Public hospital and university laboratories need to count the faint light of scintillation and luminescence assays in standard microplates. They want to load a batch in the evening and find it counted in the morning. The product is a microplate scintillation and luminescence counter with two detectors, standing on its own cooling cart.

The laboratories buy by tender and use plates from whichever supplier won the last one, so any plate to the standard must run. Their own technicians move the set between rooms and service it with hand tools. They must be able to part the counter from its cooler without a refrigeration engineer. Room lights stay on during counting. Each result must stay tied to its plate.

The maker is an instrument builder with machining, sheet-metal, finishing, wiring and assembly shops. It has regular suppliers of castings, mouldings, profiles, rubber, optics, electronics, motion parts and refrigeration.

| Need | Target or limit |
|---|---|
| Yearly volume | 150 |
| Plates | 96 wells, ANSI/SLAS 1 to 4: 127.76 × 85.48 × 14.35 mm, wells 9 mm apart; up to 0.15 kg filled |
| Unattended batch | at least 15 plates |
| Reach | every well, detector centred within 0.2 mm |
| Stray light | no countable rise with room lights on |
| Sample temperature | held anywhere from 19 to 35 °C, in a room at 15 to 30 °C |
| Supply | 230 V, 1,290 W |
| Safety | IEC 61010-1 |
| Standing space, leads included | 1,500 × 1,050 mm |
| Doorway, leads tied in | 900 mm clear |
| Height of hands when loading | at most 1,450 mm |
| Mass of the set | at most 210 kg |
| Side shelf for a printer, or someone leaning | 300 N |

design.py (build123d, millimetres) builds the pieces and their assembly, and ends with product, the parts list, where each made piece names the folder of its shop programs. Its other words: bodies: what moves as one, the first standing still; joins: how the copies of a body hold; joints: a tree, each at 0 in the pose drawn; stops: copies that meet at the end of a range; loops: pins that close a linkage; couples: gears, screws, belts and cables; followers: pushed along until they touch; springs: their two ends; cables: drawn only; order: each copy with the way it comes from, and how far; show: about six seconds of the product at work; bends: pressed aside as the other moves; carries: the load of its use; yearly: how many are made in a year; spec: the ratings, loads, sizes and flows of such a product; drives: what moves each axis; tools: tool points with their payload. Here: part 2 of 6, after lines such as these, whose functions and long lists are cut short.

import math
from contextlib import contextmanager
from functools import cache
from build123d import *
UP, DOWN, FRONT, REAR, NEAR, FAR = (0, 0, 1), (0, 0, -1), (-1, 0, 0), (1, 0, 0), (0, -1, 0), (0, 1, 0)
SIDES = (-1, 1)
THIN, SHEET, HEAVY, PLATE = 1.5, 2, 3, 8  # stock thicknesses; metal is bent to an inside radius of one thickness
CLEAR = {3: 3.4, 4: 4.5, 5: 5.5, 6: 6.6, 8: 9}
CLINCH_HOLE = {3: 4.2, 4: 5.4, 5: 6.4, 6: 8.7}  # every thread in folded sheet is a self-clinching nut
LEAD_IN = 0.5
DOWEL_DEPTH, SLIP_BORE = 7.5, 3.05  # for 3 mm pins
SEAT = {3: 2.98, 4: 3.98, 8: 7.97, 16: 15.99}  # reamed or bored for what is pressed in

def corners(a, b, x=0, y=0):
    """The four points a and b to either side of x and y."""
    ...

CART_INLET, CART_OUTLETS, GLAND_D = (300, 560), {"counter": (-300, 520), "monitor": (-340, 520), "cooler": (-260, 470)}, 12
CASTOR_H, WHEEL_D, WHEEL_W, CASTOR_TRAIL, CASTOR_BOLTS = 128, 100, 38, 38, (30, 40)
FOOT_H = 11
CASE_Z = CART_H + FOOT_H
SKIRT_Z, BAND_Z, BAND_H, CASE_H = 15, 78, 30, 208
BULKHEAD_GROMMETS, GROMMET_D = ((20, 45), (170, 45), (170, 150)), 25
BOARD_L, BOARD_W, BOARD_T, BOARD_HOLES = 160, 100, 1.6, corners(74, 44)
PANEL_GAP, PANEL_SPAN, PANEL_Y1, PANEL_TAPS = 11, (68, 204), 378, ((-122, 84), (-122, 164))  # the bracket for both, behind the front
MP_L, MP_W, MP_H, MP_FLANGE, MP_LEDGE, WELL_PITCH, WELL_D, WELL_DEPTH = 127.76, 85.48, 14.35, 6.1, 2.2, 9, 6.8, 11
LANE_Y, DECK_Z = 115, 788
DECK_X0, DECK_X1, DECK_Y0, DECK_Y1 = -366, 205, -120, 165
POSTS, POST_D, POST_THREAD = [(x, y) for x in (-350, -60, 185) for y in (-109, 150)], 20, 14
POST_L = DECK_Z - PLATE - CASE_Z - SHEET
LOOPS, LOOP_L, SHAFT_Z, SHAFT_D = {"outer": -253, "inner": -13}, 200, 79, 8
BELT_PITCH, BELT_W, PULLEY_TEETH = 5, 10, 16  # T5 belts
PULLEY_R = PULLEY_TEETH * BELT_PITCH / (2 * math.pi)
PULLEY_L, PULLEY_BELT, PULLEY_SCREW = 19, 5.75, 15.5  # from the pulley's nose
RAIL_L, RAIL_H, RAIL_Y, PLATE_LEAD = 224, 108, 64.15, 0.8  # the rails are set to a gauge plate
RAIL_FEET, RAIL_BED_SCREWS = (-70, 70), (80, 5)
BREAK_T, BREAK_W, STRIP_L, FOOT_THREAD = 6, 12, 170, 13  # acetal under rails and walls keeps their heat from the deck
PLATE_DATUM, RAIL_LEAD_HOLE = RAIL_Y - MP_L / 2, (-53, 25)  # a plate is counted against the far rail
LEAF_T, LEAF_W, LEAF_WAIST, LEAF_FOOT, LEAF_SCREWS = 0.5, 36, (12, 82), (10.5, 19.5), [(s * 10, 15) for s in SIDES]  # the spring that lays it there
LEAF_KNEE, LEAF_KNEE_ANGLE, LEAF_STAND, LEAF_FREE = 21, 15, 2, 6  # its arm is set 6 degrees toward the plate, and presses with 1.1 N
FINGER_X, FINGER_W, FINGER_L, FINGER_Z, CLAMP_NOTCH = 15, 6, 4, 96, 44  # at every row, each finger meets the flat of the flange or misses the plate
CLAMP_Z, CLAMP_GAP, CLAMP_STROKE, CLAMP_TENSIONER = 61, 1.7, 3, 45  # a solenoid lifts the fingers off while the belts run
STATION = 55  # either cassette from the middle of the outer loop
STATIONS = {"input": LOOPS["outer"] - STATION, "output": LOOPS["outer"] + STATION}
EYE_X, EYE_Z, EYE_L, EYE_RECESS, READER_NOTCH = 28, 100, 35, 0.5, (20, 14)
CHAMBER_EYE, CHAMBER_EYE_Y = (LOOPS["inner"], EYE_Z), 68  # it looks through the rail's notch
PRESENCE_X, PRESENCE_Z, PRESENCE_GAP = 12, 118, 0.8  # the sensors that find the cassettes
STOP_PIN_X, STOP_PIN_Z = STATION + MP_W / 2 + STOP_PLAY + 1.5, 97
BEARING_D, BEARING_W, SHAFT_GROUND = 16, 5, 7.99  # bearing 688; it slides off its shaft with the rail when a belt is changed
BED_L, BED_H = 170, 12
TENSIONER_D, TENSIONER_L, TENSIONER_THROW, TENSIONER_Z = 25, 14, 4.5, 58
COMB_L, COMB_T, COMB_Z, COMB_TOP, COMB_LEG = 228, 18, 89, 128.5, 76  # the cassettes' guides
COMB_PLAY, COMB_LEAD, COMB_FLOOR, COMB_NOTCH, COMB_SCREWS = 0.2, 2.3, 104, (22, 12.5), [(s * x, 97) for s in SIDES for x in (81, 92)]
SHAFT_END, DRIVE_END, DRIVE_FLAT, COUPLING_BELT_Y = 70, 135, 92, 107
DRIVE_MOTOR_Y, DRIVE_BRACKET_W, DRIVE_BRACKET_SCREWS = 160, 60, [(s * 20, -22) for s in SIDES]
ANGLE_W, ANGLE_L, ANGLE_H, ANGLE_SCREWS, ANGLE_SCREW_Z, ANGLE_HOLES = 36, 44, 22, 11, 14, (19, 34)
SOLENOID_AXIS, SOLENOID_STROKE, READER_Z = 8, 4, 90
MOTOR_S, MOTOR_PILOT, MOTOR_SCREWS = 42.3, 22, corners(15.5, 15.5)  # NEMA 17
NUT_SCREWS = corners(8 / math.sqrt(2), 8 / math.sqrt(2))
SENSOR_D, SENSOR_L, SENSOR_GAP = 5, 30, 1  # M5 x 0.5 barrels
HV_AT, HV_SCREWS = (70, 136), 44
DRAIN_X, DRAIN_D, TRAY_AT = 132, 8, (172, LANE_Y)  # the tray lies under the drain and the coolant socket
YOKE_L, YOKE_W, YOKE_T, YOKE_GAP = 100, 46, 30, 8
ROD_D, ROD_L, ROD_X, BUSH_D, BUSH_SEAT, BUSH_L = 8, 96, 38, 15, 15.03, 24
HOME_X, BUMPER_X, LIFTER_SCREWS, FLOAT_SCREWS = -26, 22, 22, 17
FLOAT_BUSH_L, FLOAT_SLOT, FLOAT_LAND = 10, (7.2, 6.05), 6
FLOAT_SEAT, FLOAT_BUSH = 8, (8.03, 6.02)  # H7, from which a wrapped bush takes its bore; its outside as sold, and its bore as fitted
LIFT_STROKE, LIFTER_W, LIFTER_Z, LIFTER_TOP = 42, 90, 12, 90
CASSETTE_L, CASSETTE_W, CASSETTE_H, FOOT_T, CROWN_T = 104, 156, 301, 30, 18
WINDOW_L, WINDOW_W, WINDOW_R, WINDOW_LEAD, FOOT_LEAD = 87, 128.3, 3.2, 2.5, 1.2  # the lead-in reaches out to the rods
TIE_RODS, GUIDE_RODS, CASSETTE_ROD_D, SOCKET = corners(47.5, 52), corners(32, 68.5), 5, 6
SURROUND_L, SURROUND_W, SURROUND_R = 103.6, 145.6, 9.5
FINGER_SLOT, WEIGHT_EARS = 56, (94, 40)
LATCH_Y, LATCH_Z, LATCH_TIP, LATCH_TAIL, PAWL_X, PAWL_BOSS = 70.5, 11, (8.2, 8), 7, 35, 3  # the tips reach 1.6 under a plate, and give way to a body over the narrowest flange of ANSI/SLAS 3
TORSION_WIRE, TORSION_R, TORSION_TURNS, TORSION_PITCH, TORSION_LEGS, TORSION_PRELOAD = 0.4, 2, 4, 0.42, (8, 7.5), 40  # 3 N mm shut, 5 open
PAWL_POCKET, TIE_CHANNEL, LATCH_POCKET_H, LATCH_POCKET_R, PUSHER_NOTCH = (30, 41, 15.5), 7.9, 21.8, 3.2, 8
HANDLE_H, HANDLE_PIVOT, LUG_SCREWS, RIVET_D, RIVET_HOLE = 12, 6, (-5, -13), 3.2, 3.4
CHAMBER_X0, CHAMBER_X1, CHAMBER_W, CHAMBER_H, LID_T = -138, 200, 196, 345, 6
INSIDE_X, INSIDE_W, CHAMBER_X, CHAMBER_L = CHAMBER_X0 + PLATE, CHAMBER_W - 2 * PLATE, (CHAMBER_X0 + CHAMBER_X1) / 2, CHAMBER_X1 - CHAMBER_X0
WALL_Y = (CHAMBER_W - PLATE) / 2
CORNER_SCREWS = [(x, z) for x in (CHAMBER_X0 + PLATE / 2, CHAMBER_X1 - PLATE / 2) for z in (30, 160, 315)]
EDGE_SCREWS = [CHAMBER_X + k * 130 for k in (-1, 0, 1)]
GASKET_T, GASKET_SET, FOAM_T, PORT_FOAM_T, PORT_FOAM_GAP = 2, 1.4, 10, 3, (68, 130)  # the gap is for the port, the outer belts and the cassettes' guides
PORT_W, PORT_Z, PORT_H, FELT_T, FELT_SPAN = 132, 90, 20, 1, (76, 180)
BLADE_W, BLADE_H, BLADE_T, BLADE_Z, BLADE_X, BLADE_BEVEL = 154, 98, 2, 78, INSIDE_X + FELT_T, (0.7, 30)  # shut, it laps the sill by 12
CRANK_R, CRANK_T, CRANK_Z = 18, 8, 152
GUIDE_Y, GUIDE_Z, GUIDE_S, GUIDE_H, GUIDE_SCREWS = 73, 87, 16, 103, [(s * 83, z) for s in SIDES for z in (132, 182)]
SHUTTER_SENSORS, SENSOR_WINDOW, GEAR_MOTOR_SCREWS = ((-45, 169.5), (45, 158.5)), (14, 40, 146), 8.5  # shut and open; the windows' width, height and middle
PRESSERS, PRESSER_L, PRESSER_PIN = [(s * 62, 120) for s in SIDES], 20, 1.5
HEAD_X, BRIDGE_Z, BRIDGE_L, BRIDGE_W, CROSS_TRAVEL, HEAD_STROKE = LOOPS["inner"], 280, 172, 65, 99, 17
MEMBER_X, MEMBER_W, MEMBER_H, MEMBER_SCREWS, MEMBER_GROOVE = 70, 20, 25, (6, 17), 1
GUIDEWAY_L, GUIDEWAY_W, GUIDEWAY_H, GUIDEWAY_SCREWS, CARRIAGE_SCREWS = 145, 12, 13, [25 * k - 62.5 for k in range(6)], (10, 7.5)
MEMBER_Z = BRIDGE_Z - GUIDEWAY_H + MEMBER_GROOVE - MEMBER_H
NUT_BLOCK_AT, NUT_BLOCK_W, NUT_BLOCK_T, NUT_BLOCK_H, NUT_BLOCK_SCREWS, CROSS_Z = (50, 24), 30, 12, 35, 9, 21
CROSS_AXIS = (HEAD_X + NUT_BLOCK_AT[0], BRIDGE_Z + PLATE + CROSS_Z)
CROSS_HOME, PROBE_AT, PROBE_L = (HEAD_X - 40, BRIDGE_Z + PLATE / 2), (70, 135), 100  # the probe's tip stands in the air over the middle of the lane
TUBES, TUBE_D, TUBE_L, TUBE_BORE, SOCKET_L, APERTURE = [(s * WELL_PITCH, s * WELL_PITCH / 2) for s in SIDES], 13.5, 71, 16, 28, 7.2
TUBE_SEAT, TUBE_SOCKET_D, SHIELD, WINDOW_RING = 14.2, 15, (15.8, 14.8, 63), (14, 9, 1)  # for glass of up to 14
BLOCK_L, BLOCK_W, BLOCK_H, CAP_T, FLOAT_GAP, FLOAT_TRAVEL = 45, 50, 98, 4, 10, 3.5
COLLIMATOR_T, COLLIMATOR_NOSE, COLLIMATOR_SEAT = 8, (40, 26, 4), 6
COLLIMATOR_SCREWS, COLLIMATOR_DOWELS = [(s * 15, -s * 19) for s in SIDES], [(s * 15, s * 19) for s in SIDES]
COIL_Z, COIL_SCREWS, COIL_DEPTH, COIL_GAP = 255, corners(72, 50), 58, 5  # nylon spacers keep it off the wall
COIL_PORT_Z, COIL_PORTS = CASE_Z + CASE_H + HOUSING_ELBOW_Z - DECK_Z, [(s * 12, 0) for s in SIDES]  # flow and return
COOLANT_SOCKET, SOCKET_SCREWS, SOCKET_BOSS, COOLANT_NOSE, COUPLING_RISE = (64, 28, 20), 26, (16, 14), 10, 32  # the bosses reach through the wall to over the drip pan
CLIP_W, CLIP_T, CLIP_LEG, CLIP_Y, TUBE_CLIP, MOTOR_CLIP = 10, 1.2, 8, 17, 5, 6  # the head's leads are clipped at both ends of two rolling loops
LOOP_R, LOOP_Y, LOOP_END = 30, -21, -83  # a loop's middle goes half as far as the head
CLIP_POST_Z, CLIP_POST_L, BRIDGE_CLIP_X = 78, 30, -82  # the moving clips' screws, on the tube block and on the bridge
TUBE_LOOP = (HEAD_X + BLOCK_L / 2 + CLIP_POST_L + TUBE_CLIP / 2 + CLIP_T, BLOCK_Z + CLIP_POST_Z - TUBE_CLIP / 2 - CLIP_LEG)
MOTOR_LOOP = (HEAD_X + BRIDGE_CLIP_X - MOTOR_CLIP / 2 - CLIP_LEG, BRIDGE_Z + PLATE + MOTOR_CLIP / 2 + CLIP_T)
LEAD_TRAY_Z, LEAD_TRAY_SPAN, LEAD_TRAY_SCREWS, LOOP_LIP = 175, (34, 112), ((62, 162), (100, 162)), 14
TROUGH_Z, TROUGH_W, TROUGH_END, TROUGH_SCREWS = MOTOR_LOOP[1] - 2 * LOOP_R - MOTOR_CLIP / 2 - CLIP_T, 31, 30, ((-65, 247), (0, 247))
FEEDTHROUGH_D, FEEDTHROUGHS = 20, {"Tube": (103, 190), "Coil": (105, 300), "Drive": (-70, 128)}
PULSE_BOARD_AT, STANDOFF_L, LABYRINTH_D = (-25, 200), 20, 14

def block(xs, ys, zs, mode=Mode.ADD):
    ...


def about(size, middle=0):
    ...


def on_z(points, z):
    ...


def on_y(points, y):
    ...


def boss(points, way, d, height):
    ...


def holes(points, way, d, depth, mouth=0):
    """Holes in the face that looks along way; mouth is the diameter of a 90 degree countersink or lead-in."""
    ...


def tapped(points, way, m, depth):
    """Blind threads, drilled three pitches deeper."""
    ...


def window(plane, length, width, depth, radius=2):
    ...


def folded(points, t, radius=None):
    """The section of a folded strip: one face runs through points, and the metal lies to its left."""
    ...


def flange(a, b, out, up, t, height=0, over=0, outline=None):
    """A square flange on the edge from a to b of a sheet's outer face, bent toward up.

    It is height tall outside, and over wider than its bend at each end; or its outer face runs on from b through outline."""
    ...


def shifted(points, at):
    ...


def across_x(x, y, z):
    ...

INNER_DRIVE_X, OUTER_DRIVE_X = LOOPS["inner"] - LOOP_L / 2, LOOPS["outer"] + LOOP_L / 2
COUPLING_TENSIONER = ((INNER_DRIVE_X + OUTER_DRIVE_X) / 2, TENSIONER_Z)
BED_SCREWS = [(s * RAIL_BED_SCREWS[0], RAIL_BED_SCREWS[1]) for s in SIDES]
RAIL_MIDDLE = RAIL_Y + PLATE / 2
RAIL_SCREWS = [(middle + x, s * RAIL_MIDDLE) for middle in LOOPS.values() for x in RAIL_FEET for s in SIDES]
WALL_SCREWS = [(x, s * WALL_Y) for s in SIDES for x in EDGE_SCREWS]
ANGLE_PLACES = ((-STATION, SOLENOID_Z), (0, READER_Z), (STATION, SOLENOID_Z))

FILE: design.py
def motor_seat(a, b, t):
    """Pilot and screw holes for a NEMA 17 flange, in a plate that lies on z = 0."""
    holes([(a, b, t)], UP, MOTOR_PILOT + 0.2, t)
    holes(on_z(shifted(MOTOR_SCREWS, (a, b)), t), UP, CLEAR[3], t)


@cache
def make_deck():
    with BuildPart() as deck:
        with BuildSketch():
            with Locations(((DECK_X0 + DECK_X1) / 2, (DECK_Y0 + DECK_Y1) / 2)):
                RectangleRounded(DECK_X1 - DECK_X0, DECK_Y1 - DECK_Y0, 6)
        extrude(amount=PLATE)
        holes(on_z(POSTS, PLATE), UP, CLEAR[6], PLATE)
        holes(on_z(RAIL_SCREWS + WALL_SCREWS, PLATE), UP, CLEAR[4], PLATE)
        holes(on_z(shifted(DRIVE_BRACKET_SCREWS, (INNER_DRIVE_X, DRIVE_MOTOR_Y)), PLATE), UP, 4, PLATE)
        holes([(HV_AT[0] + s * HV_SCREWS, HV_AT[1], PLATE) for s in SIDES], UP, 4, PLATE)
        holes([(DRAIN_X, 0, PLATE)], UP, DRAIN_D, PLATE)  # it grips the black drain tube
        for x in STATIONS.values():
            motor_seat(x, 0, PLATE)
            holes([(x, s * ROD_X, PLATE) for s in SIDES], UP, SEAT[ROD_D], PLATE, ROD_D + 2 * LEAD_IN)
            holes([(x, HOME_X, PLATE)], UP, SENSOR_D, PLATE)
    return deck.part


@cache
def make_deck_post():
    with BuildPart() as post:
        boss([(0, 0, 0)], UP, POST_D, POST_L)
        chamfer(post.edges().filter_by(GeomType.CIRCLE), LEAD_IN)
        tapped([(0, 0, POST_L)], UP, 6, POST_THREAD)
        tapped([(0, 0, 0)], DOWN, 6, POST_THREAD)
    return post.part


def rail_blank(notch):
    """A rail's inner face lies on z = 0, and y runs up from the deck."""
    seats = [(s * LOOP_L / 2, SHAFT_Z, 0) for s in SIDES]
    with BuildSketch() as outline:
        with Locations((0, BREAK_T)):
            Rectangle(RAIL_L, RAIL_H - BREAK_T, align=(Align.CENTER, Align.MIN))
        fillet(outline.vertices(), 2)
    rail = extrude(outline.sketch, amount=-PLATE)
    chamfer(rail.edges().group_by(Axis.Z)[-1], PLATE_LEAD)  # leads a plate in from above and from either end
    window(Plane.XY.shift_origin((0, RAIL_H, 0)), notch, 2 * READER_NOTCH[1], PLATE, 5)
    holes(seats, UP, SEAT[BEARING_D], BEARING_W, BEARING_D + 2 * LEAD_IN)
    holes(seats, UP, BEARING_D - 3, PLATE)
    holes(on_z(shifted(BED_SCREWS, (0, SHAFT_Z)), 0), UP, CLEAR[4], PLATE)
    tapped([(x, BREAK_T, -PLATE / 2) for x in RAIL_FEET], NEAR, 4, FOOT_THREAD)


@cache
def make_conveyor_rail():  # the reader or the chamber's sensor looks through its notch
    with BuildPart() as rail:
        rail_blank(READER_NOTCH[0])
        holes(on_z([(0, TENSIONER_Z), *COMB_SCREWS], 0), UP, 4, PLATE)
        holes([(x + s * ANGLE_SCREWS, z - ANGLE_SCREW_Z, 0) for x, z in ANGLE_PLACES for s in SIDES], UP, 4, PLATE)
        holes([(s * EYE_X, EYE_Z, 0) for s in SIDES], UP, SENSOR_D, PLATE)
        holes([(s * STOP_PIN_X, STOP_PIN_Z, 0) for s in SIDES], UP, SEAT[3], PLATE)
        holes([(*RAIL_LEAD_HOLE, 0)], UP, 6, PLATE)
    return rail.part


@cache
def make_clamp_rail():  # the near one in the chamber; the plate spring reaches through its notch
    with BuildPart() as rail:
        rail_blank(CLAMP_NOTCH)
        holes(on_z([(CLAMP_TENSIONER, TENSIONER_Z), *LEAF_SCREWS], 0), UP, 4, PLATE)
        holes([(s * ANGLE_SCREWS, CLAMP_Z - SOLENOID_AXIS - ANGLE_SCREW_Z, 0) for s in SIDES], UP, 4, PLATE)
        holes([(0, CLAMP_Z, 0)], UP, 6.5, PLATE)  # for the solenoid's push rod
        holes([(-STOP_PIN_X, STOP_PIN_Z, 0)], UP, SEAT[3], PLATE)
    return rail.part


LEAF_ROOT, FINGER_REACH = LEAF_KNEE + LEAF_STAND / math.tan(math.radians(LEAF_KNEE_ANGLE)), PLATE + 2 * PLATE_DATUM


@cache
def make_plate_spring():  # its foot lies against the rail on z = 0, and y runs up from the deck
    waist, shoulder = LEAF_WAIST
    with BuildPart() as leaf:
        with BuildSketch(Plane.YZ):
            add(folded([(FINGER_Z, FINGER_REACH), (FINGER_Z, -LEAF_STAND), (LEAF_ROOT, -LEAF_STAND), (LEAF_KNEE, 0), (LEAF_FOOT[0], 0)], LEAF_T, 4 * LEAF_T))
        extrude(amount=LEAF_W / 2, both=True)
        for s in SIDES:
            window(Plane.XY.shift_origin((s * (waist + LEAF_W) / 2, (LEAF_FOOT[1] + shoulder) / 2, 0)), LEAF_W, shoulder - LEAF_FOOT[1], PLATE, 1)
        window(Plane.XZ.shift_origin((0, 0, FINGER_REACH)), 2 * FINGER_X - FINGER_W, 2 * FINGER_L, RAIL_H, 1)
        fillet(leaf.edges().filter_by(Axis.Y).group_by(Axis.Z)[-1], 2.5)
        holes(on_z(LEAF_SCREWS, 0), UP, CLEAR[4], LEAF_T)
    return leaf.part


@cache
def make_rail_strip():
    with BuildPart() as strip:
        with BuildSketch():
            RectangleRounded(STRIP_L, BREAK_W, 2)
        extrude(amount=BREAK_T)
        holes([(x, 0, 0) for x in RAIL_FEET], DOWN, CLEAR[4], BREAK_T)
    return strip.part


BED_TOP = PULLEY_R - 1.8  # just under the belt's teeth


@cache
def make_belt_bed():
    with BuildPart() as bed:
        with BuildSketch() as outline:
            with Locations((0, BED_TOP - BED_H / 2)):
                Rectangle(BED_L, BED_H)
            fillet(outline.vertices(), 3)
        extrude(amount=BELT_W)
        holes(on_z(BED_SCREWS, BELT_W), UP, 4, BELT_W)
    return bed.part


@cache
def make_belt_tensioner():  # turned about its screw, it lifts a belt's lower run by up to 9
    with BuildPart() as tensioner:
        boss([(0, 0, 0)], UP, TENSIONER_D, TENSIONER_L)
        holes([(0, TENSIONER_THROW, TENSIONER_L)], UP, CLEAR[4], TENSIONER_L)
    return tensioner.part


FLAT_DEPTH, FLAT_L = 0.5, 10  # for the set screws
PULLEY_FLATS = [about(FLAT_L, s * (RAIL_Y - PULLEY_SCREW)) for s in SIDES]
DRIVE_FLATS = PULLEY_FLATS + [(DRIVE_FLAT, DRIVE_END)]


def conveyor_shaft(end, flats):
    with BuildPart() as shaft:
        boss([(0, 0, -SHAFT_END)], UP, SHAFT_GROUND, SHAFT_END + end)
        chamfer(shaft.edges().filter_by(GeomType.CIRCLE), LEAD_IN)
        for span in flats:
            block((SHAFT_D / 2 - FLAT_DEPTH, SHAFT_D), about(SHAFT_D), span, Mode.SUBTRACT)
    return shaft.part


@cache
def make_idler_shaft():
    return conveyor_shaft(SHAFT_END, PULLEY_FLATS)


@cache
def make_drive_shaft():
    return conveyor_shaft(DRIVE_END, DRIVE_FLATS)


@cache
def make_motor_bracket():
    with BuildPart() as bracket:
        with BuildSketch(Plane.YZ):
            add(folded([(-32, 0), (0, 0), (0, SHAFT_Z + 24)], HEAVY))
        extrude(amount=DRIVE_BRACKET_W / 2, both=True)
        holes([(0, 0, SHAFT_Z)], FAR, MOTOR_PILOT + 0.3, HEAVY)
        holes(on_y(shifted(MOTOR_SCREWS, (0, SHAFT_Z)), 0), FAR, CLEAR[3], HEAVY)
        holes(on_z(DRIVE_BRACKET_SCREWS, 0), DOWN, CLEAR[4] + 0.5, HEAVY)
    return bracket.part


@cache
def make_rail_angle():  # carries a solenoid or the reader
    with BuildPart() as angle:
        with BuildSketch(Plane.YZ):
            add(folded([(ANGLE_L, 0), (0, 0), (0, -ANGLE_H)], SHEET))
        extrude(amount=ANGLE_W / 2, both=True)
        holes([(s * ANGLE_SCREWS, 0, -ANGLE_SCREW_Z) for s in SIDES], NEAR, CLEAR[4], SHEET)
        holes([(0, y, 0) for y in ANGLE_HOLES], UP, CLEAR[3], SHEET)
    return angle.part


@cache
def make_cassette_guide():  # a socket for one end of each cassette; it lies against the rail on z = 0, and y runs up from the deck
    seats = [Plane(origin=(s * STATION, 0, RAIL_Y + PLATE), x_dir=REAR, z_dir=FAR) for s in SIDES]
    with BuildPart() as guide:
        block(about(COMB_L), (COMB_Z, COMB_TOP), (-COMB_T, 0))
        window(Plane.XY.shift_origin((0, RAIL_H - 20, 0)), 2 * COMB_LEG, 40, COMB_T, 4.5)  # for the angles, the eyes and the reader
        for s, seat in zip(SIDES, seats):
            window(Plane.XY.shift_origin((s * STATION, RAIL_H, 0)), COMB_NOTCH[0], 2 * COMB_NOTCH[1], COMB_T, 4.5)  # for a solenoid
            for z, taper in ((COMB_FLOOR, 0), (COMB_TOP - COMB_LEAD, -45)):  # the socket and its lead-in
                with BuildSketch(seat.offset(z)) as pocket:
                    RectangleRounded(CASSETTE_L + 2 * COMB_PLAY, CASSETTE_W + 2 * COMB_PLAY, 3 + COMB_PLAY)
                extrude(pocket.sketch, amount=COMB_TOP - z, taper=taper, mode=Mode.SUBTRACT)
        holes(on_z(COMB_SCREWS, 0), UP, CLEAR[4], COMB_T)
        holes([(s * PRESENCE_X, PRESENCE_Z, 0) for s in SIDES], UP, SENSOR_D, COMB_T)
    return guide.part


NUT_BORE = 10.4


@cache
def make_yoke():  # the face toward its motor lies on z = 0
    seats = [(s * ROD_X, 0, 0) for s in SIDES]
    with BuildPart() as yoke:
        with BuildSketch():
            RectangleRounded(YOKE_L, YOKE_W, 4)
        extrude(amount=YOKE_T)
        holes(seats, DOWN, BUSH_SEAT, BUSH_L, BUSH_D + 2 * LEAD_IN)
        holes(seats, DOWN, ROD_D + 1.5, YOKE_T)
        holes([(0, 0, 0)], DOWN, NUT_BORE, YOKE_T, NUT_BORE + 0.6)
        tapped(on_z(NUT_SCREWS, 0), DOWN, 3, 8)
        holes([(0, FLOAT_SCREWS, 0)], DOWN, FLOAT_SEAT, YOKE_T, FLOAT_SEAT + 2 * LEAD_IN)  # one shoulder screw guides the head, in two bushes
        holes([(0, -FLOAT_SCREWS, 0)], DOWN, 7.5, YOKE_T - FLOAT_LAND)  # the other only keeps it from turning, in a short slot
        with BuildSketch(Plane.XY.offset(YOKE_T)):
            with Locations((0, -FLOAT_SCREWS)):
                SlotOverall(*FLOAT_SLOT, rotation=90)
        extrude(amount=-FLOAT_LAND, mode=Mode.SUBTRACT)
        for s in SIDES:
            tapped([(k * LIFTER_SCREWS, s * YOKE_W / 2, YOKE_T / 2) for k in SIDES], (0, s, 0), 4, 9)
    return yoke.part


@cache
def make_lifter():
    top, stem = LIFTER_TOP - LIFTER_Z, LIFTER_SCREWS + 9
    with BuildPart() as lifter:
        with BuildSketch() as outline:
            Polygon((-stem, 0), (stem, 0), (stem, 25), (LIFTER_W / 2, top - 12), (LIFTER_W / 2, top), (-LIFTER_W / 2, top), (-LIFTER_W / 2, top - 12), (-stem, 25), align=None)
            fillet(outline.vertices(), 2)
            with Locations(*[(s * LIFTER_SCREWS, YOKE_GAP + YOKE_T / 2 - LIFTER_Z) for s in SIDES]):
                Circle(CLEAR[4] / 2, mode=Mode.SUBTRACT)
        extrude(amount=HEAVY)
    return lifter.part


# ---- Cassette
ROD_BORE, ROD_CHAMFER, ROD_THREAD = CASSETTE_ROD_D + 0.1, 0.3, 8
EAR_NOTCH = (WEIGHT_EARS[0] + 1.5, WEIGHT_EARS[1] + 2)
CASSETTE_ROD_L = CASSETTE_H - FOOT_T - CROWN_T + 2 * SOCKET


def cassette_frame(t, sockets, heads, up):
    """An end frame; the rods stand in the face at z = sockets, which looks up (1) or down (-1)."""
    with BuildSketch() as ring:
        RectangleRounded(CASSETTE_L, CASSETTE_W, 3)
        RectangleRounded(WINDOW_L, WINDOW_W, WINDOW_R, mode=Mode.SUBTRACT)
    frame = extrude(ring.sketch, amount=t)
    frame = chamfer(frame.faces().sort_by(Axis.Z)[-(up > 0)].inner_wires()[0].edges(), WINDOW_LEAD)
    chamfer(frame.faces().sort_by(Axis.Z)[-(up < 0)].inner_wires()[0].edges(), PLATE_LEAD)
    holes(on_z(TIE_RODS + GUIDE_RODS, sockets), (0, 0, up), ROD_BORE, SOCKET)
    holes(on_z(TIE_RODS, sockets), (0, 0, up), CLEAR[3], t)
    holes(on_z(TIE_RODS, heads), (0, 0, -up), 6, t - SOCKET - 4)


@cache
def make_cassette_foot():
    (inner, outer, width), back = PAWL_POCKET, LATCH_Y + PAWL_BOSS
    with BuildPart() as foot:
        cassette_frame(FOOT_T, FOOT_T, 0, 1)
        chamfer(foot.faces().sort_by(Axis.Z)[0].outer_wire().edges(), FOOT_LEAD)
        with BuildSketch():  # room for the pawls
            with Locations(*corners((inner + outer) / 2, back - width / 2)):
                RectangleRounded(outer - inner, width, LATCH_POCKET_R)
        extrude(amount=LATCH_POCKET_H, mode=Mode.SUBTRACT)
        for s in SIDES:  # for their tie, its pusher and their pivots
            window(Plane.XY.shift_origin((0, s * (back - TIE_CHANNEL / 2), 0)), 2 * outer, TIE_CHANNEL, PUSHER_NOTCH, LATCH_POCKET_R)
            block(about(PUSHER_NOTCH), (s * LATCH_Y, s * CASSETTE_W), (0, PUSHER_NOTCH), Mode.SUBTRACT)
            holes([(s * CASSETTE_L / 2, k * LATCH_Y, LATCH_Z) for k in SIDES], (s, 0, 0), SEAT[3], CASSETTE_L / 2 - PAWL_X, 3.6)
    return foot.part


@cache
def make_cassette_crown():
    with BuildPart() as crown:
        cassette_frame(CROWN_T, 0, CROWN_T, -1)
        window(Plane.XY, *EAR_NOTCH, CROWN_T, WINDOW_R)  # the stack weight's ears pass here, but not through the foot
        for s in SIDES:
            tapped([(0, s * CASSETTE_W / 2, CROWN_T + z) for z in LUG_SCREWS], (0, s, 0), 3, 7)
    return crown.part


@cache
def make_cassette_rod():
    with BuildPart() as rod:
        boss([(0, 0, 0)], UP, CASSETTE_ROD_D, CASSETTE_ROD_L)
        chamfer(rod.edges().filter_by(GeomType.CIRCLE), ROD_CHAMFER)
        tapped([(0, 0, CASSETTE_ROD_L)], UP, 3, ROD_THREAD)
        tapped([(0, 0, 0)], DOWN, 3, ROD_THREAD)
    return rod.part


@cache
def make_surround():
    a, b, height = SURROUND_L / 2, SURROUND_W / 2, CASSETTE_H - FOOT_T - CROWN_T - 0.4
    with BuildPart() as surround:  # finger and thumb hold the plates through its front and rear, all the way down
        with BuildSketch():
            add(folded([(a, FINGER_SLOT / 2), (a, b), (-a, b), (-a, -b), (a, -b), (a, -FINGER_SLOT / 2)], THIN, SURROUND_R - THIN))
        extrude(amount=height)
        window(across_x(-a, 0, height / 2), FINGER_SLOT, height - 16, 2 * THIN, 8)
    return surround.part


@cache
def make_pawl():  # x points into the cassette from its pivot
    reach, rise = LATCH_TIP
    with BuildPart() as pawl:
        with BuildSketch():
            with Locations((0, -LATCH_TAIL)):
                Circle(PAWL_BOSS)
            Circle(PAWL_BOSS - 0.2)
            Polygon((-2.7, -LATCH_TAIL), (2.7, -LATCH_TAIL), (2.7, -0.7), (reach, rise - 1), (reach, rise), (reach - 4.5, rise), (-2.2, 1.6), (-2.7, 0), align=None)
        extrude(amount=HEAVY / 2, both=True)
        holes([(0, 0, HEAVY / 2)], UP, SLIP_BORE, HEAVY)
        holes([(0, -LATCH_TAIL, HEAVY / 2)], UP, SEAT[3], HEAVY)
    return pawl.part


# The latch spring's legs, in degrees from upright: one lies on the back of the pawl's pocket, the other on the inner side of the tie
TORSION_BACK = math.degrees(math.asin((PAWL_BOSS - TORSION_WIRE / 2) / math.hypot(TORSION_R, TORSION_LEGS[0])) - math.atan2(TORSION_R, TORSION_LEGS[0]))
TORSION_TIE = math.degrees(math.asin((TORSION_R + (3 + TORSION_WIRE) / 2) / LATCH_TAIL))
TORSION_WRAP = 360 * TORSION_TURNS + TORSION_TIE - TORSION_BACK
TORSION_L = TORSION_PITCH * TORSION_WRAP / 360


def torsion_leg(k):
    """Where the back (0) or the tie's (1) leg leaves the coil, and its tip."""
    turn, reach, z = ((TORSION_BACK, TORSION_LEGS[0], TORSION_L), (TORSION_TIE, -TORSION_LEGS[1], 0))[k]
    return [Vector(-TORSION_R, y, z).rotate(Axis.Z, turn) for y in (0, reach)]


@cache
def make_latch_spring():  # it lies as the pawl does, and winds tighter as the latch opens
    with BuildPart() as spring:
        tube(2 * TORSION_R + TORSION_WIRE + 0.04, 2 * TORSION_R - TORSION_WIRE - 0.04, -TORSION_WIRE / 2 - 0.02, TORSION_L + TORSION_WIRE / 2 + 0.02)
        for root, tip in map(torsion_leg, (0, 1)):
            boss([root], tip - root, TORSION_WIRE, (tip - root).length)
    return spring.part


@cache
def make_handle():
    b, x = CASSETTE_W / 2 - 0.25, -CASSETTE_L / 2
    with BuildPart() as handle:
        with BuildSketch(Plane.XY.offset(-HANDLE_PIVOT)):
            add(folded([(HANDLE_PIVOT, b), (x, b), (x, -b), (HANDLE_PIVOT, -b)], HEAVY))
        extrude(amount=HANDLE_H)
        with BuildSketch(Plane.XZ):  # the legs end round
            Polygon((x, -HANDLE_PIVOT), (-10, -HANDLE_PIVOT), (0, -5.5), (0, 5.5), (-10, HANDLE_PIVOT), (x, HANDLE_PIVOT), align=None)
            Circle(5.5)
        extrude(amount=CASSETTE_W, both=True, mode=Mode.INTERSECT)
        holes([(0, b, 0)], FAR, RIVET_HOLE, CASSETTE_W)
    return handle.part


@cache
def make_handle_lug():
    with BuildPart() as lug:
        with BuildSketch():
            with Locations((0, (HANDLE_PIVOT + LUG_SCREWS[1] + 1) / 2)):
                SlotCenterToCenter(HANDLE_PIVOT - LUG_SCREWS[1] - 1, 12, rotation=90)
            with Locations((0, HANDLE_PIVOT)):
                Circle(RIVET_HOLE / 2, mode=Mode.SUBTRACT)
            with Locations(*[(0, z) for z in LUG_SCREWS]):
                Circle(CLEAR[3] / 2, mode=Mode.SUBTRACT)
        extrude(amount=SHEET)
    return lug.part


@cache
def make_stack_weight():
    with BuildPart() as weight:
        with BuildSketch():
            RectangleRounded(MP_W, MP_L, 6)
            RectangleRounded(*WEIGHT_EARS, 3)  # they come to rest on the foot when the last plate has gone
            with GridLocations(0, 50, 1, 2):  # finger holes
                Circle(11, mode=Mode.SUBTRACT)
        extrude(amount=HEAVY)
    return weight.part


# ---- Dark chamber; its walls butt on milled edges and a bead of black sealant; they lie flat here, with y running up from the deck and the outer face on z = PLATE
MEMBER_HOLES = [(HEAD_X + s * MEMBER_X, MEMBER_Z + z) for s in SIDES for z in MEMBER_SCREWS]
SINK = {3: 6.9, 4: 9.2}  # for ISO 10642 heads


def side_wall(outer, way):
    block((CHAMBER_X0, CHAMBER_X1), (BREAK_T, CHAMBER_H), (0, PLATE))
    holes(on_z(CORNER_SCREWS, outer), way, CLEAR[4], PLATE)
    holes(on_z(MEMBER_HOLES, outer), way, CLEAR[4], PLATE, SINK[4])
    tapped([(x, BREAK_T, PLATE / 2) for x in EDGE_SCREWS], NEAR, 4, FOOT_THREAD)
    tapped([(x, CHAMBER_H, PLATE / 2) for x in EDGE_SCREWS], FAR, 4, 11)


@cache
def make_near_wall():
    with BuildPart() as wall:
        side_wall(PLATE, UP)
    return wall.part


@cache
def make_far_wall():  # its outer face lies on z = 0
    with BuildPart() as wall:
        side_wall(0, DOWN)
        motor_seat(*CROSS_AXIS, PLATE)
        holes(on_z([(INNER_DRIVE_X, SHAFT_Z), PROBE_AT], 0), DOWN, LABYRINTH_D, PLATE, LABYRINTH_D + 2 * LEAD_IN)
        holes(on_z(FEEDTHROUGHS.values(), 0), DOWN, FEEDTHROUGH_D, PLATE)
        holes(on_z([CROSS_HOME, CHAMBER_EYE], 0), DOWN, SENSOR_D, PLATE)
        holes(on_z(shifted(BOARD_HOLES, PULSE_BOARD_AT), 0), DOWN, 3, PLATE)
        holes(on_z([COUPLING_TENSIONER, *LEAD_TRAY_SCREWS, *shifted(PANEL_TAPS, (0, CASE_Z + CASE_H - DECK_Z))], 0), DOWN, 4, PLATE)
    return wall.part


def end_wall():
    block(about(INSIDE_W), (BREAK_T, CHAMBER_H), (0, PLATE))
    for s in SIDES:
        tapped([(s * INSIDE_W / 2, z, PLATE / 2) for _, z in CORNER_SCREWS[:3]], (s, 0, 0), 4, 10)


@cache
def make_port_wall():
    with BuildPart() as wall:
        end_wall()
        window(Plane.XY.shift_origin((0, PORT_Z + PORT_H / 2, 0)), PORT_W, PORT_H, PLATE)
        holes(on_z([*GUIDE_SCREWS, *TROUGH_SCREWS], PLATE), UP, 4, PLATE)
    return wall.part


@cache
def make_coil_wall():
    with BuildPart() as wall:
        end_wall()
        holes(on_z(shifted(COIL_SCREWS, (0, COIL_Z)), PLATE), UP, 4, PLATE)
        holes(on_z(shifted(COIL_PORTS, (0, COIL_PORT_Z)), PLATE), UP, SOCKET_BOSS[0] + 0.5, PLATE)  # the coolant socket closes them, on sealant
        holes([(s * SOCKET_SCREWS, COIL_PORT_Z, PLATE) for s in SIDES], UP, CLEAR[3], PLATE)
    return wall.part


LID_SCREWS = shifted(WALL_SCREWS, (-CHAMBER_X, 0))


FLOOR_L, FLOOR_W = CHAMBER_L - PLATE - BREAK_W, 2 * WALL_Y - BREAK_W


@cache
def make_thermal_break():  # the walls stand on it
    with BuildPart() as frame:
        with BuildSketch():
            RectangleRounded(FLOOR_L + 2 * BREAK_W, FLOOR_W + 2 * BREAK_W, 2)
            RectangleRounded(FLOOR_L, FLOOR_W, 2, mode=Mode.SUBTRACT)
        extrude(amount=BREAK_T)
        holes(on_z(LID_SCREWS, 0), DOWN, CLEAR[4], BREAK_T)
    return frame.part


@cache
def make_chamber_lid():
    with BuildPart() as lid:
        with BuildSketch():
            RectangleRounded(CHAMBER_L, CHAMBER_W + 8, 3)
        extrude(amount=LID_T)
        holes(on_z(LID_SCREWS, LID_T), UP, CLEAR[4], LID_T, SINK[4])
    return lid.part


@cache
def make_lid_gasket():
    with BuildPart() as gasket:
        with BuildSketch():
            RectangleRounded(CHAMBER_L, CHAMBER_W + 4, 3)
            RectangleRounded(CHAMBER_L - 2 * PLATE, INSIDE_W - 4, 3, mode=Mode.SUBTRACT)
            with Locations(*LID_SCREWS):
                Circle(CLEAR[4] / 2, mode=Mode.SUBTRACT)
        extrude(amount=GASKET_T)
    return gasket.part


FOAM_L = CHAMBER_L - 24


@cache
def make_near_insulation():
    with BuildPart() as foam:
        block(about(FOAM_L, CHAMBER_X), (BREAK_T, CHAMBER_H), (0, FOAM_T))
        for s in SIDES:  # to reach the side members' screws
            window(Plane.XY.shift_origin((HEAD_X + s * MEMBER_X, MEMBER_Z + sum(MEMBER_SCREWS) / 2, 0)), 14, 26, FOAM_T, 4)
    return foam.part

@cache
def make_far_insulation():
    with BuildPart() as foam:
        block(about(FOAM_L, CHAMBER_X), (BREAK_T, CHAMBER_H), (0, FOAM_T))
        block((CHAMBER_X0, INNER_DRIVE_X + 18), (TENSIONER_Z - 20, SHAFT_Z + 18), (0, FOAM_T), Mode.SUBTRACT)  # for the coupling belt
        window(Plane.XY.shift_origin((CROSS_AXIS[0], CROSS_AXIS[1], 0)), 64, 146, FOAM_T, 4)  # for the motor, a standoff and a side member's screws
        block((CHAMBER_X0, HEAD_X - MEMBER_X + 8), about(32, MEMBER_Z + 9), (0, FOAM_T), Mode.SUBTRACT)  # for another standoff and the other member's
        block((CHAMBER_X0, PANEL_TAPS[0][0] + 10), (PULSE_BOARD_AT[1] - 5, CHAMBER_H), (0, FOAM_T), Mode.SUBTRACT)  # for the panel bracket
        window(Plane.XY.shift_origin((*CHAMBER_EYE, 0)), 16, 16, FOAM_T, 4)
        holes(on_z(FEEDTHROUGHS.values(), 0), DOWN, FEEDTHROUGH_D + 8, FOAM_T)
        holes(on_z([PROBE_AT], 0), DOWN, BUSH_FLANGE[0] + 1, FOAM_T)
        holes(on_z([CROSS_HOME, *shifted(BOARD_HOLES[::2], PULSE_BOARD_AT)], 0), DOWN, 12, FOAM_T)
    return foam.part


@cache
def make_rear_insulation():
    with BuildPart() as foam:
        block(about(CHAMBER_W), (BREAK_T, CHAMBER_H), (0, FOAM_T))
        block(about(COOLANT_SOCKET[0] + 1), about(COOLANT_SOCKET[1] + 1, COIL_PORT_Z), (0, FOAM_T), Mode.SUBTRACT)
    return foam.part


@cache
def make_port_insulation():
    with BuildPart() as foam:
        block(about(CHAMBER_W), (PORT_FOAM_GAP[1], CHAMBER_H), (0, PORT_FOAM_T))
    return foam.part


@cache
def make_sill_insulation():
    with BuildPart() as foam:
        block(about(CHAMBER_W), (BREAK_T, PORT_FOAM_GAP[0]), (0, PORT_FOAM_T))
    return foam.part


@cache
def make_floor_insulation():  # on the deck, inside the thermal break
    with BuildPart() as foam:
        with BuildSketch():
            with Locations((CHAMBER_X, 0)):
                RectangleRounded(FLOOR_L, FLOOR_W, 3)
        extrude(amount=FOAM_T)
        for s in SIDES:  # for the rails
            block((CHAMBER_X0, LOOPS["inner"] + RAIL_L / 2 + 1), about(BREAK_W + 0.5, s * RAIL_MIDDLE), (0, FOAM_T), Mode.SUBTRACT)
        holes([(DRAIN_X, 0, 0)], DOWN, DRAIN_D + 2, FOAM_T)
    return foam.part


@cache
def make_lid_insulation():
    with BuildPart() as foam:
        block(about(CHAMBER_L), about(INSIDE_W - 4), (0, FOAM_T))
    return foam.part


BUSH_SPIGOT, BUSH_FLANGE, BUSH_BORE = (LABYRINTH_D + 0.06, PLATE + 4), (LABYRINTH_D + 5, 2.5), SHAFT_D + 0.5  # diameters and lengths


def wall_bush(bore):
    with BuildPart() as bush:
        boss([(0, 0, 0)], DOWN, *BUSH_SPIGOT)
        chamfer(bush.edges().group_by(Axis.Z)[0], LEAD_IN)
        boss([(0, 0, 0)], UP, *BUSH_FLANGE)
        holes([(0, 0, BUSH_FLANGE[1])], UP, bore, BUSH_SPIGOT[1] + BUSH_FLANGE[1])
    return bush.part


@cache
def make_labyrinth_bush():  # the lip of the light seal runs on its inner end
    return wall_bush(BUSH_BORE)


PROBE_THREAD, PROBE_TAIL = (5, 10), 15


@cache
def make_probe_bush():  # it keeps the wall's heat from the temperature probe
    return wall_bush(PROBE_THREAD[0])


TRAY_CLIP = (TUBE_LOOP[0] + 2 * LOOP_R - TUBE_CLIP / 2 - CLIP_LEG, CLIP_Y - INSIDE_W / 2)
TROUGH_CLIP = MOTOR_LOOP[0] - MOTOR_CLIP / 2 - CLIP_LEG - INSIDE_X


@cache
def make_lead_tray():  # the tubes' loop rolls on its top, z = 0, well above the plate; the far wall lies on y = 0
    x0, x1, y0, y1 = LEAD_TRAY_SPAN[0], LEAD_TRAY_SPAN[1] - 2 * THIN, LOOP_END - INSIDE_W / 2, -2 * THIN
    with BuildPart() as shelf:
        block((x0, x1), (y0, y1), (-THIN, 0))
        flange((x0, y1, 0), (x1, y1, 0), FAR, DOWN, THIN, 20)
        flange((x1, y0, -THIN), (x1, y1, -THIN), REAR, UP, THIN, LOOP_LIP)
        holes(on_y(shifted(LEAD_TRAY_SCREWS, (0, -LEAD_TRAY_Z)), 0), FAR, CLEAR[4], THIN)
        holes([(*TRAY_CLIP, 0)], UP, CLINCH_HOLE[4], THIN)
    return shelf.part


@cache
def make_lead_trough():  # the head motor's loop rolls on its floor, y = 0, far from screw and fan; the port wall lies on z = 0
    with BuildPart() as trough:
        with BuildSketch(Plane.YZ.offset(LOOP_END)):
            add(folded([(LOOP_LIP - THIN, TROUGH_W), (-THIN, TROUGH_W), (-THIN, 0), (TROUGH_SCREWS[0][1] - TROUGH_Z + 6, 0)], THIN))
        extrude(amount=TROUGH_END - LOOP_END)
        holes(on_z(shifted(TROUGH_SCREWS, (0, -TROUGH_Z)), 0), DOWN, CLEAR[4], THIN)
        holes([(CLIP_Y, 0, TROUGH_CLIP)], FAR, CLINCH_HOLE[4], THIN)
    return trough.part


# ---- Shutter
@cache
def make_shutter_felt():  # the blade lies on it over its whole stroke
    with BuildPart() as felt:
        with BuildSketch():
            with Locations((0, sum(FELT_SPAN) / 2 - PORT_Z - PORT_H / 2)):
                RectangleRounded(2 * GUIDE_Y - 1, FELT_SPAN[1] - FELT_SPAN[0], 2)
            RectangleRounded(PORT_W, PORT_H, 2, mode=Mode.SUBTRACT)
        extrude(amount=FELT_T)
    return felt.part


@cache
def make_shutter_blade():
    (width, height, middle), (depth, angle) = SENSOR_WINDOW, BLADE_BEVEL
    with BuildPart() as blade:
        with BuildSketch():
            with Locations((0, BLADE_H / 2)):
                RectangleRounded(BLADE_W, BLADE_H, 2)
            with Locations((0, CRANK_Z - CRANK_R - BLADE_Z)):
                SlotCenterToCenter(2 * CRANK_R + 2, 4.3, mode=Mode.SUBTRACT)
            with Locations(*[(y, middle - BLADE_Z) for y, _ in SHUTTER_SENSORS]):  # each sensor sees metal only within 3.5 of its own end of the stroke
                RectangleRounded(width, height, 3, mode=Mode.SUBTRACT)
        extrude(amount=BLADE_T)
        with BuildSketch(Plane.YZ):  # the bevel rides up onto the felt at the sill
            Polygon((0, 0), (depth / math.tan(math.radians(angle)), 0), (0, depth), align=None)
        extrude(amount=BLADE_W, both=True, mode=Mode.SUBTRACT)
    return blade.part


BLADE_EDGE, REBATE_DEPTH = BLADE_W / 2 + 0.2, FELT_T + BLADE_T + 0.4  # the guides don't squeeze the felt: two spring plungers lay the blade on it with 3 N each


def shutter_guide(s):
    with BuildPart() as guide:
        block((s * GUIDE_Y, s * (GUIDE_Y + GUIDE_S)), (0, GUIDE_H), (0, GUIDE_S))
        block((0, s * BLADE_EDGE), (0, GUIDE_H), (0, REBATE_DEPTH), Mode.SUBTRACT)
        holes([(y, z - GUIDE_Z, 0) for y, z in GUIDE_SCREWS if y * s > 0], DOWN, CLEAR[4], GUIDE_S)
    return guide.part


@cache
def make_near_guide():
    return shutter_guide(-1)


@cache
def make_far_guide():
    return shutter_guide(1)


@cache
def make_shutter_plate():
    with BuildPart() as plate:
        with BuildSketch():
            RectangleRounded(2 * (GUIDE_Y + GUIDE_S), 2 * (GUIDE_Z + GUIDE_H - CRANK_Z), 3)
        extrude(amount=HEAVY)
        holes(on_z(shifted(GUIDE_SCREWS, (0, -CRANK_Z)), 0), DOWN, CLEAR[4], HEAVY)
        holes(on_z(shifted(SHUTTER_SENSORS, (0, -CRANK_Z)), 0), DOWN, SENSOR_D, HEAVY)
        holes(on_z(shifted(PRESSERS, (0, -CRANK_Z)), 0), DOWN, 4, HEAVY)
        holes([(0, 0, 0)], DOWN, 7.2, HEAVY)
        holes([(s * GEAR_MOTOR_SCREWS, 0, 0) for s in SIDES], DOWN, CLEAR[3], HEAVY)
    return plate.part


@cache
def make_crank():
    with BuildPart() as crank:
        with BuildSketch():
            with Locations((0, 7 - (CRANK_R + 12) / 2)):
                RectangleRounded(12, CRANK_R + 12, 3)
        extrude(amount=CRANK_T)
        holes([(0, 0, CRANK_T)], UP, 4, CRANK_T, 4.6)
        holes([(0, -CRANK_R, CRANK_T)], UP, SEAT[4], CRANK_T, 4.6)
        holes([(0, 7, CRANK_T / 2 + 1)], FAR, 3, 7)
    return crank.part


# ---- Cross slide and head
GROOVE_W = GUIDEWAY_W + 0.05


@cache
def make_side_member():
    with BuildPart() as member:
        block(about(MEMBER_W), about(INSIDE_W), (0, MEMBER_H))
        block(about(GROOVE_W), about(INSIDE_W), (MEMBER_H - MEMBER_GROOVE, MEMBER_H), Mode.SUBTRACT)
        tapped([(0, y, MEMBER_H - MEMBER_GROOVE) for y in GUIDEWAY_SCREWS], UP, 3, 8)
        for s in SIDES:
            tapped([(0, s * INSIDE_W / 2, z) for z in MEMBER_SCREWS], (0, s, 0), 4, 10)
    return member.part


BRIDGE_SCREWS = [p for s in SIDES for p in corners(*CARRIAGE_SCREWS, s * MEMBER_X)]
NUT_BLOCK_HOLES = [(NUT_BLOCK_AT[0] + s * NUT_BLOCK_SCREWS, NUT_BLOCK_AT[1]) for s in SIDES]


@cache
def make_bridge():
    with BuildPart() as bridge:
        with BuildSketch():
            RectangleRounded(BRIDGE_L, BRIDGE_W, 4)
        extrude(amount=PLATE)
        motor_seat(0, 0, PLATE)
        holes([(s * ROD_X, 0, PLATE) for s in SIDES], UP, SEAT[ROD_D], PLATE, ROD_D + 2 * LEAD_IN)
        holes([(HOME_X, 0, PLATE)], UP, SENSOR_D, PLATE)
        holes(on_z(BRIDGE_SCREWS, PLATE), UP, CLEAR[3], PLATE)
        holes(on_z(BRIDGE_SCREWS, PLATE), UP, 6.5, 3)
        holes(on_z(NUT_BLOCK_HOLES, PLATE), UP, CLEAR[4], PLATE)
        holes([(BRIDGE_CLIP_X, CLIP_Y, PLATE)], UP, 4, PLATE)
    return bridge.part


@cache
def make_nut_block():
    with BuildPart() as holder:
        with BuildSketch() as outline:
            Rectangle(NUT_BLOCK_W, NUT_BLOCK_H, align=(Align.CENTER, Align.MIN))
            fillet(outline.vertices().group_by(Axis.Y)[-1], 6)
        extrude(amount=NUT_BLOCK_T / 2, both=True)
        holes([(0, CROSS_Z, NUT_BLOCK_T / 2)], UP, NUT_BORE, NUT_BLOCK_T, NUT_BORE + 0.6)
        holes(on_z(shifted(NUT_SCREWS, (0, CROSS_Z)), NUT_BLOCK_T / 2), UP, 3, NUT_BLOCK_T)
        tapped([(s * NUT_BLOCK_SCREWS, 0, 0) for s in SIDES], NEAR, 4, 9.5)
    return holder.part


LEAD_SLOT = (5, 14)  # width and depth of the way out for a tube's leads


@cache
def make_tube_block():
    with BuildPart() as tubes:
        block(about(BLOCK_L), about(BLOCK_W), (0, BLOCK_H))
        holes(on_z(TUBES, BLOCK_H), UP, TUBE_BORE, BLOCK_H, TUBE_BORE + 2 * LEAD_IN)
        for x, y in TUBES:
            block(about(LEAD_SLOT[0], x), (y, BLOCK_W), (BLOCK_H - LEAD_SLOT[1], BLOCK_H), Mode.SUBTRACT)
        tapped([(0, s * FLOAT_SCREWS, BLOCK_H) for s in SIDES], UP, 5, 9)
        tapped([(BLOCK_L / 2, CLIP_Y, CLIP_POST_Z)], REAR, 4, 9.5)
        tapped(on_z(COLLIMATOR_SCREWS, 0), DOWN, 3, 8)
        holes(on_z(COLLIMATOR_DOWELS, 0), DOWN, SEAT[3], DOWEL_DEPTH, 3.6)
    return tubes.part


@cache
def make_collimator():  # counterbored from above for each tube, and from below for a well's rim
    length, width, height = COLLIMATOR_NOSE
    with BuildPart() as collimator:
        with BuildSketch():
            RectangleRounded(BLOCK_L, BLOCK_W, 2)
        extrude(amount=height - COLLIMATOR_T)
        with BuildSketch():
            RectangleRounded(length, width, 4)
        extrude(amount=-COLLIMATOR_T)
        holes(on_z(TUBES, 0), UP, TUBE_SEAT, COLLIMATOR_SEAT, TUBE_SEAT + 0.4)
        holes(on_z(TUBES, 0), UP, APERTURE, COLLIMATOR_T)
        holes(on_z(TUBES, -COLLIMATOR_T), DOWN, 8.4, 0.6)
        holes(on_z(COLLIMATOR_SCREWS, height - COLLIMATOR_T), DOWN, CLEAR[3], height, SINK[3])
        holes(on_z(COLLIMATOR_DOWELS, 0), UP, SLIP_BORE, COLLIMATOR_T - height)
    return collimator.part


@cache
def make_tube_cap():  # hardened, as the shoulder screws stand on it
    with BuildPart() as cap:
        with BuildSketch():
            RectangleRounded(BLOCK_L, BLOCK_W, 2)
        extrude(amount=CAP_T)
        holes([(0, s * FLOAT_SCREWS, 0) for s in SIDES], DOWN, 5.1, CAP_T)
    return cap.part


PAD_D, PAD_T = TUBE_BORE, 6


@cache
def make_tube_pad():  # presses a tube into the collimator
    with BuildPart() as pad:
        boss([(0, 0, 0)], UP, PAD_D, PAD_T)
    return pad.part


SPRING_D, SPRING_WIRE, SPRING_FREE, SPRING_COILS = 8.6, 0.8, 11.5, 4


@cache
def make_head_spring():
    with BuildPart() as spring:
        boss([(0, 0, 0)], UP, SPRING_D, FLOAT_GAP)
        holes([(0, 0, 0)], DOWN, SPRING_D - 2 * SPRING_WIRE, FLOAT_GAP)
    return spring.part


# ---- Boards
def bare_board():
    with BuildPart() as board:
        with BuildSketch():
            Rectangle(BOARD_L, BOARD_W)
            with Locations(*BOARD_HOLES):
                Circle(1.6, mode=Mode.SUBTRACT)
        extrude(amount=BOARD_T)
    return board.part


@cache
def make_motion_board():
    return bare_board()


@cache
def make_pulse_board():
    return bare_board()


@cache
def make_pulse_shield():  # open at both ends for the leads
    b = BOARD_W / 2 + 6
    with BuildPart() as shield:
        with BuildSketch(Plane.YZ):
            add(folded([(b, -STANDOFF_L - 4), (b, THIN), (-b, THIN), (-b, -STANDOFF_L - 4)], THIN))
        extrude(amount=BOARD_L / 2 + 2, both=True)
        holes(on_z(BOARD_HOLES, 0), DOWN, CLEAR[3], THIN)
    return shield.part


# ---- Standard parts; a screw's head bears on z = 0
def hexagon(across, z, height, mode=Mode.ADD):
    extrude(Plane.XY.offset(z) * Face(Wire.make_polygon([Vector(across / math.sqrt(3), 0).rotate(Axis.Z, 60 * k) for k in range(6)])), amount=height, mode=mode)


def tube(outer, inner, z0, z1):
    boss([(0, 0, z0)], UP, outer, z1 - z0)
    holes([(0, 0, z1)], UP, inner, z1 - z0)


@cache
def make_cap_screw(m, length):
    with BuildPart() as screw:
        boss([(0, 0, 0)], UP, {3: 5.5, 4: 7, 6: 10}[m], m)
        boss([(0, 0, 0)], DOWN, m, length)
        hexagon({3: 2.5, 4: 3, 6: 5}[m], m / 2, m / 2, Mode.SUBTRACT)
    return screw.part


@cache
def make_button_screw(m, length):
    r, high, key = {3: 2.85, 4: 3.8, 5: 4.75, 6: 5.25}[m], 0.55 * m, {3: 2, 4: 2.5, 5: 3, 6: 4}[m]
    with BuildPart() as screw:
        with BuildSketch(Plane.XZ):
            with BuildLine():
                Polyline((0.65 * key, high), (0, high), (0, -length), (m / 2, -length), (m / 2, 0), (r, 0), (r, 0.3))
                RadiusArc((r, 0.3), (0.65 * key, high), -r)
            make_face()
        revolve(axis=Axis.Z)
        hexagon(key, 0.4 * high, high, Mode.SUBTRACT)
    return screw.part


@cache
def make_countersunk_screw(m, length):
    with BuildPart() as screw:
        boss([(0, 0, 0)], DOWN, m, length)
        Cone(m / 2, 1.12 * m, 0.62 * m, align=(Align.CENTER, Align.CENTER, Align.MAX))
        hexagon({3: 2, 4: 2.5}[m], -0.4 * m, m, Mode.SUBTRACT)
    return screw.part


@cache
def make_set_screw(m, length):
    with BuildPart() as screw:
        boss([(0, 0, 0)], DOWN, m, length)
        hexagon(m / 2, -2, 2, Mode.SUBTRACT)
    return screw.part


@cache
def make_bolt(m, length):
    with BuildPart() as bolt:
        hexagon(13, 0, 5.3)
        boss([(0, 0, 0)], DOWN, m, length)
    return bolt.part


@cache
def make_nut(m, across, height):
    with BuildPart() as nut:
        hexagon(across, 0, height)
        holes([(0, 0, 0)], DOWN, m, height)
    return nut.part


@cache
def make_lock_nut(m, across, height, overall):
    with BuildPart() as nut:
        hexagon(across, 0, height)
        boss([(0, 0, 0)], UP, 0.92 * across, overall)
        holes([(0, 0, 0)], DOWN, m, overall)
    return nut.part


GLAND_H = 22


@cache
def make_cable_gland():
    with BuildPart() as gland:
        boss([(0, 0, -8)], UP, GLAND_D, 14)
        boss([(0, 0, 5.5)], UP, 16.7, GLAND_H - 5.5)
        fillet(gland.edges().group_by(Axis.Z)[-1], 2.3)
        hexagon(15, 0, 3.5)
        holes([(0, 0, GLAND_H)], UP, 7, GLAND_H + 8)
    return gland.part


@cache
def make_clinch_nut(m, body, height):
    with BuildPart() as nut:
        boss([(0, 0, 0)], DOWN, CLINCH_HOLE[m], 0.9)
        boss([(0, 0, 0)], UP, body, height)
        holes([(0, 0, height)], UP, m, height + 1)
    return nut.part


@cache
def make_pin(d, length):
    with BuildPart() as pin:
        boss([(0, 0, 0)], UP, d, length)
        chamfer(pin.edges().filter_by(GeomType.CIRCLE), d / 10)
    return pin.part


@cache
def make_sleeve(outer, inner, length):
    """Bearing rings, ball bushes, collars and shields."""
    with BuildPart() as sleeve:
        tube(outer, inner, 0, length)
    return sleeve.part


RIVET_GRIP = 5.5


@cache
def make_rivet():
    r, head, height = RIVET_D / 2, 0.875 * RIVET_D, 0.6 * RIVET_D
    dome = (head ** 2 + height ** 2) / (2 * height)
    with BuildPart() as rivet:
        with BuildSketch(Plane.XZ):
            with BuildLine():
                Polyline((head, 0), (r, 0), (r, -RIVET_GRIP), (head, -RIVET_GRIP))
                RadiusArc((head, -RIVET_GRIP), (0, -RIVET_GRIP - height), dome)
                Line((0, -RIVET_GRIP - height), (0, height))
                RadiusArc((0, height), (head, 0), dome)
            make_face()
        revolve(axis=Axis.Z)
    return rivet.part


@cache
def make_bumper():
    with BuildPart() as bumper:
        Cone(4.2, 5, YOKE_GAP, align=(Align.CENTER, Align.CENTER, Align.MAX))
    return bumper.part


STANDOFF_FLATS = {3: 5.5, 4: 7}


@cache
def make_standoff(m, length):
    with BuildPart() as standoff:
        hexagon(STANDOFF_FLATS[m], 0, length)
        boss([(0, 0, 0)], DOWN, m, 2 * m)
        holes([(0, 0, length)], UP, m, 2 * m)
    return standoff.part


@cache
def make_lead_clip(d):  # a P-clip, screwed shut; its leads run along y, and its screw stands at +x
    r, x = d / 2 + CLIP_T, d / 2 + CLIP_LEG
    with BuildPart() as clip:
        block((0, x + 5), about(CLIP_W), (0, 2 * CLIP_T))
        fillet(clip.edges().filter_by(Axis.Z).group_by(Axis.X)[-1], 4)
        boss([(0, -CLIP_W / 2, r)], FAR, 2 * r, CLIP_W)
        holes([(0, CLIP_W / 2, r)], FAR, d, CLIP_W)
        holes([(x, 0, 0)], DOWN, 4.4, 2 * CLIP_T)
    return clip.part


SHOULDER_L = YOKE_T + FLOAT_GAP


@cache
def make_shoulder_screw():
    with BuildPart() as screw:
        boss([(0, 0, 0)], DOWN, 5, 9.5)
        boss([(0, 0, 0)], UP, 5.96, SHOULDER_L)
        boss([(0, 0, SHOULDER_L)], UP, 10, 4.5)
        hexagon(3, SHOULDER_L + 2, 3, Mode.SUBTRACT)
    return screw.part


@cache
def make_grommet():
    with BuildPart() as grommet:
        boss([(0, 0, 0), (0, 0, -SHEET - 2)], UP, GROMMET_D + 4, 2)
        fillet(grommet.edges().filter_by(GeomType.CIRCLE), 0.8)
        boss([(0, 0, 0)], DOWN, GROMMET_D, SHEET)
        holes([(0, 0, 2)], UP, GROMMET_D - 6, SHEET + 4)
        fillet(grommet.edges().filter_by(GeomType.CIRCLE).group_by(SortBy.RADIUS)[1], 0.4)
    return grommet.part


@cache
def make_feedthrough(leads):  # each lead fills a hole of its own
    with BuildPart() as plug:
        boss([(0, 0, 0)], UP, FEEDTHROUGH_D + 6, 2)
        boss([(0, 0, 0)], DOWN, FEEDTHROUGH_D + 0.4, PLATE)
        for x, z, d in leads:
            holes([(x, -z, 2)], UP, d, PLATE + 2)
    return plug.part


SEAL_L = 4.5


@cache
def make_light_seal():  # a V-ring; its lip points to +z
    with BuildPart() as seal:
        with BuildSketch(Plane.XZ):
            Polygon((3.8, 0), (5, 0), (6, 2.6), (4.7, 2.9), (6, SEAL_L - 0.2), (5.7, SEAL_L + 0.1), (3.8, 2.9), align=None)
        revolve(axis=Axis.Z)
    return seal.part


@cache
def make_spring_plunger():  # its pin's tip lies on z = 0
    with BuildPart() as plunger:
        boss([(0, 0, 0)], UP, 1.8, PRESSER_PIN)
        fillet(plunger.edges().group_by(Axis.Z)[0], 0.6)
        boss([(0, 0, PRESSER_PIN)], UP, 4, PRESSER_L)
        hexagon(2, PRESSER_PIN + PRESSER_L - 2, 2, Mode.SUBTRACT)
    return plunger.part


FOOT_WEB = 5


@cache
def make_rubber_foot():
    with BuildPart() as foot:
        Cone(22, 25, FOOT_H, align=(Align.CENTER, Align.CENTER, Align.MAX))
        holes([(0, 0, 0)], UP, CLEAR[6], FOOT_H)
        holes([(0, 0, -FOOT_H)], DOWN, 14, FOOT_H - FOOT_WEB)
    return foot.part


# ---- Bought units: castors, cooler and hoses
AXLE_Z, RACE_Z, HUB_L = WHEEL_D / 2 - CASTOR_H, -13, 44


@cache
def make_castor_plate():
    with BuildPart() as plate:
        with BuildSketch():
            RectangleRounded(85, 100, 8)
            with Locations(*corners(*CASTOR_BOLTS)):
                Circle(CLEAR[8] / 2, mode=Mode.SUBTRACT)
        extrude(amount=-HEAVY)
        boss([(0, 0, 0)], DOWN, 64, -RACE_Z)
    return plate.part


@cache
def make_castor_fork():  # the wheel trails at -x
    axle = (-CASTOR_TRAIL, AXLE_Z)
    with BuildPart() as fork:
        with BuildSketch(Plane.XZ) as leg:
            with Locations(axle):
                Circle(24)
            Polygon((28, RACE_Z - 0.2), (-28, RACE_Z - 0.2), (axle[0] - 23.4, AXLE_Z + 5.4), (axle[0] + 21.3, AXLE_Z - 11), align=None)
        extrude(leg.sketch, amount=HUB_L / 2 + HEAVY, both=True)
        block((-100, 100), about(HUB_L + 0.4), (-CASTOR_H, RACE_Z - 3.2), Mode.SUBTRACT)
        boss([(axle[0], -HUB_L / 2 - 8, AXLE_Z)], FAR, 10, HUB_L + 24)
        boss([(axle[0], -HUB_L / 2 - 2 * HEAVY, AXLE_Z)], NEAR, 17, 6)
        with BuildSketch(Plane.XZ.offset(-HUB_L / 2 - HEAVY)) as nut:
            with Locations(axle):
                RegularPolygon(8.5, 6, major_radius=False)
        extrude(nut.sketch, amount=-8)
    return fork.part


@cache
def make_castor_pedal():
    with BuildPart() as pedal:
        with BuildSketch(Plane.XZ.offset(HUB_L / 2 + HEAVY)):
            SlotOverall(100, 20)
            Circle(5, mode=Mode.SUBTRACT)
        extrude(amount=HEAVY)
        with BuildSketch(Plane.XY.offset(4)):
            with Locations(*[(s * 36, -HUB_L / 2 - HEAVY - 13) for s in SIDES]):
                RectangleRounded(24, 26, 2.5)
        extrude(amount=HEAVY)
    return pedal.part
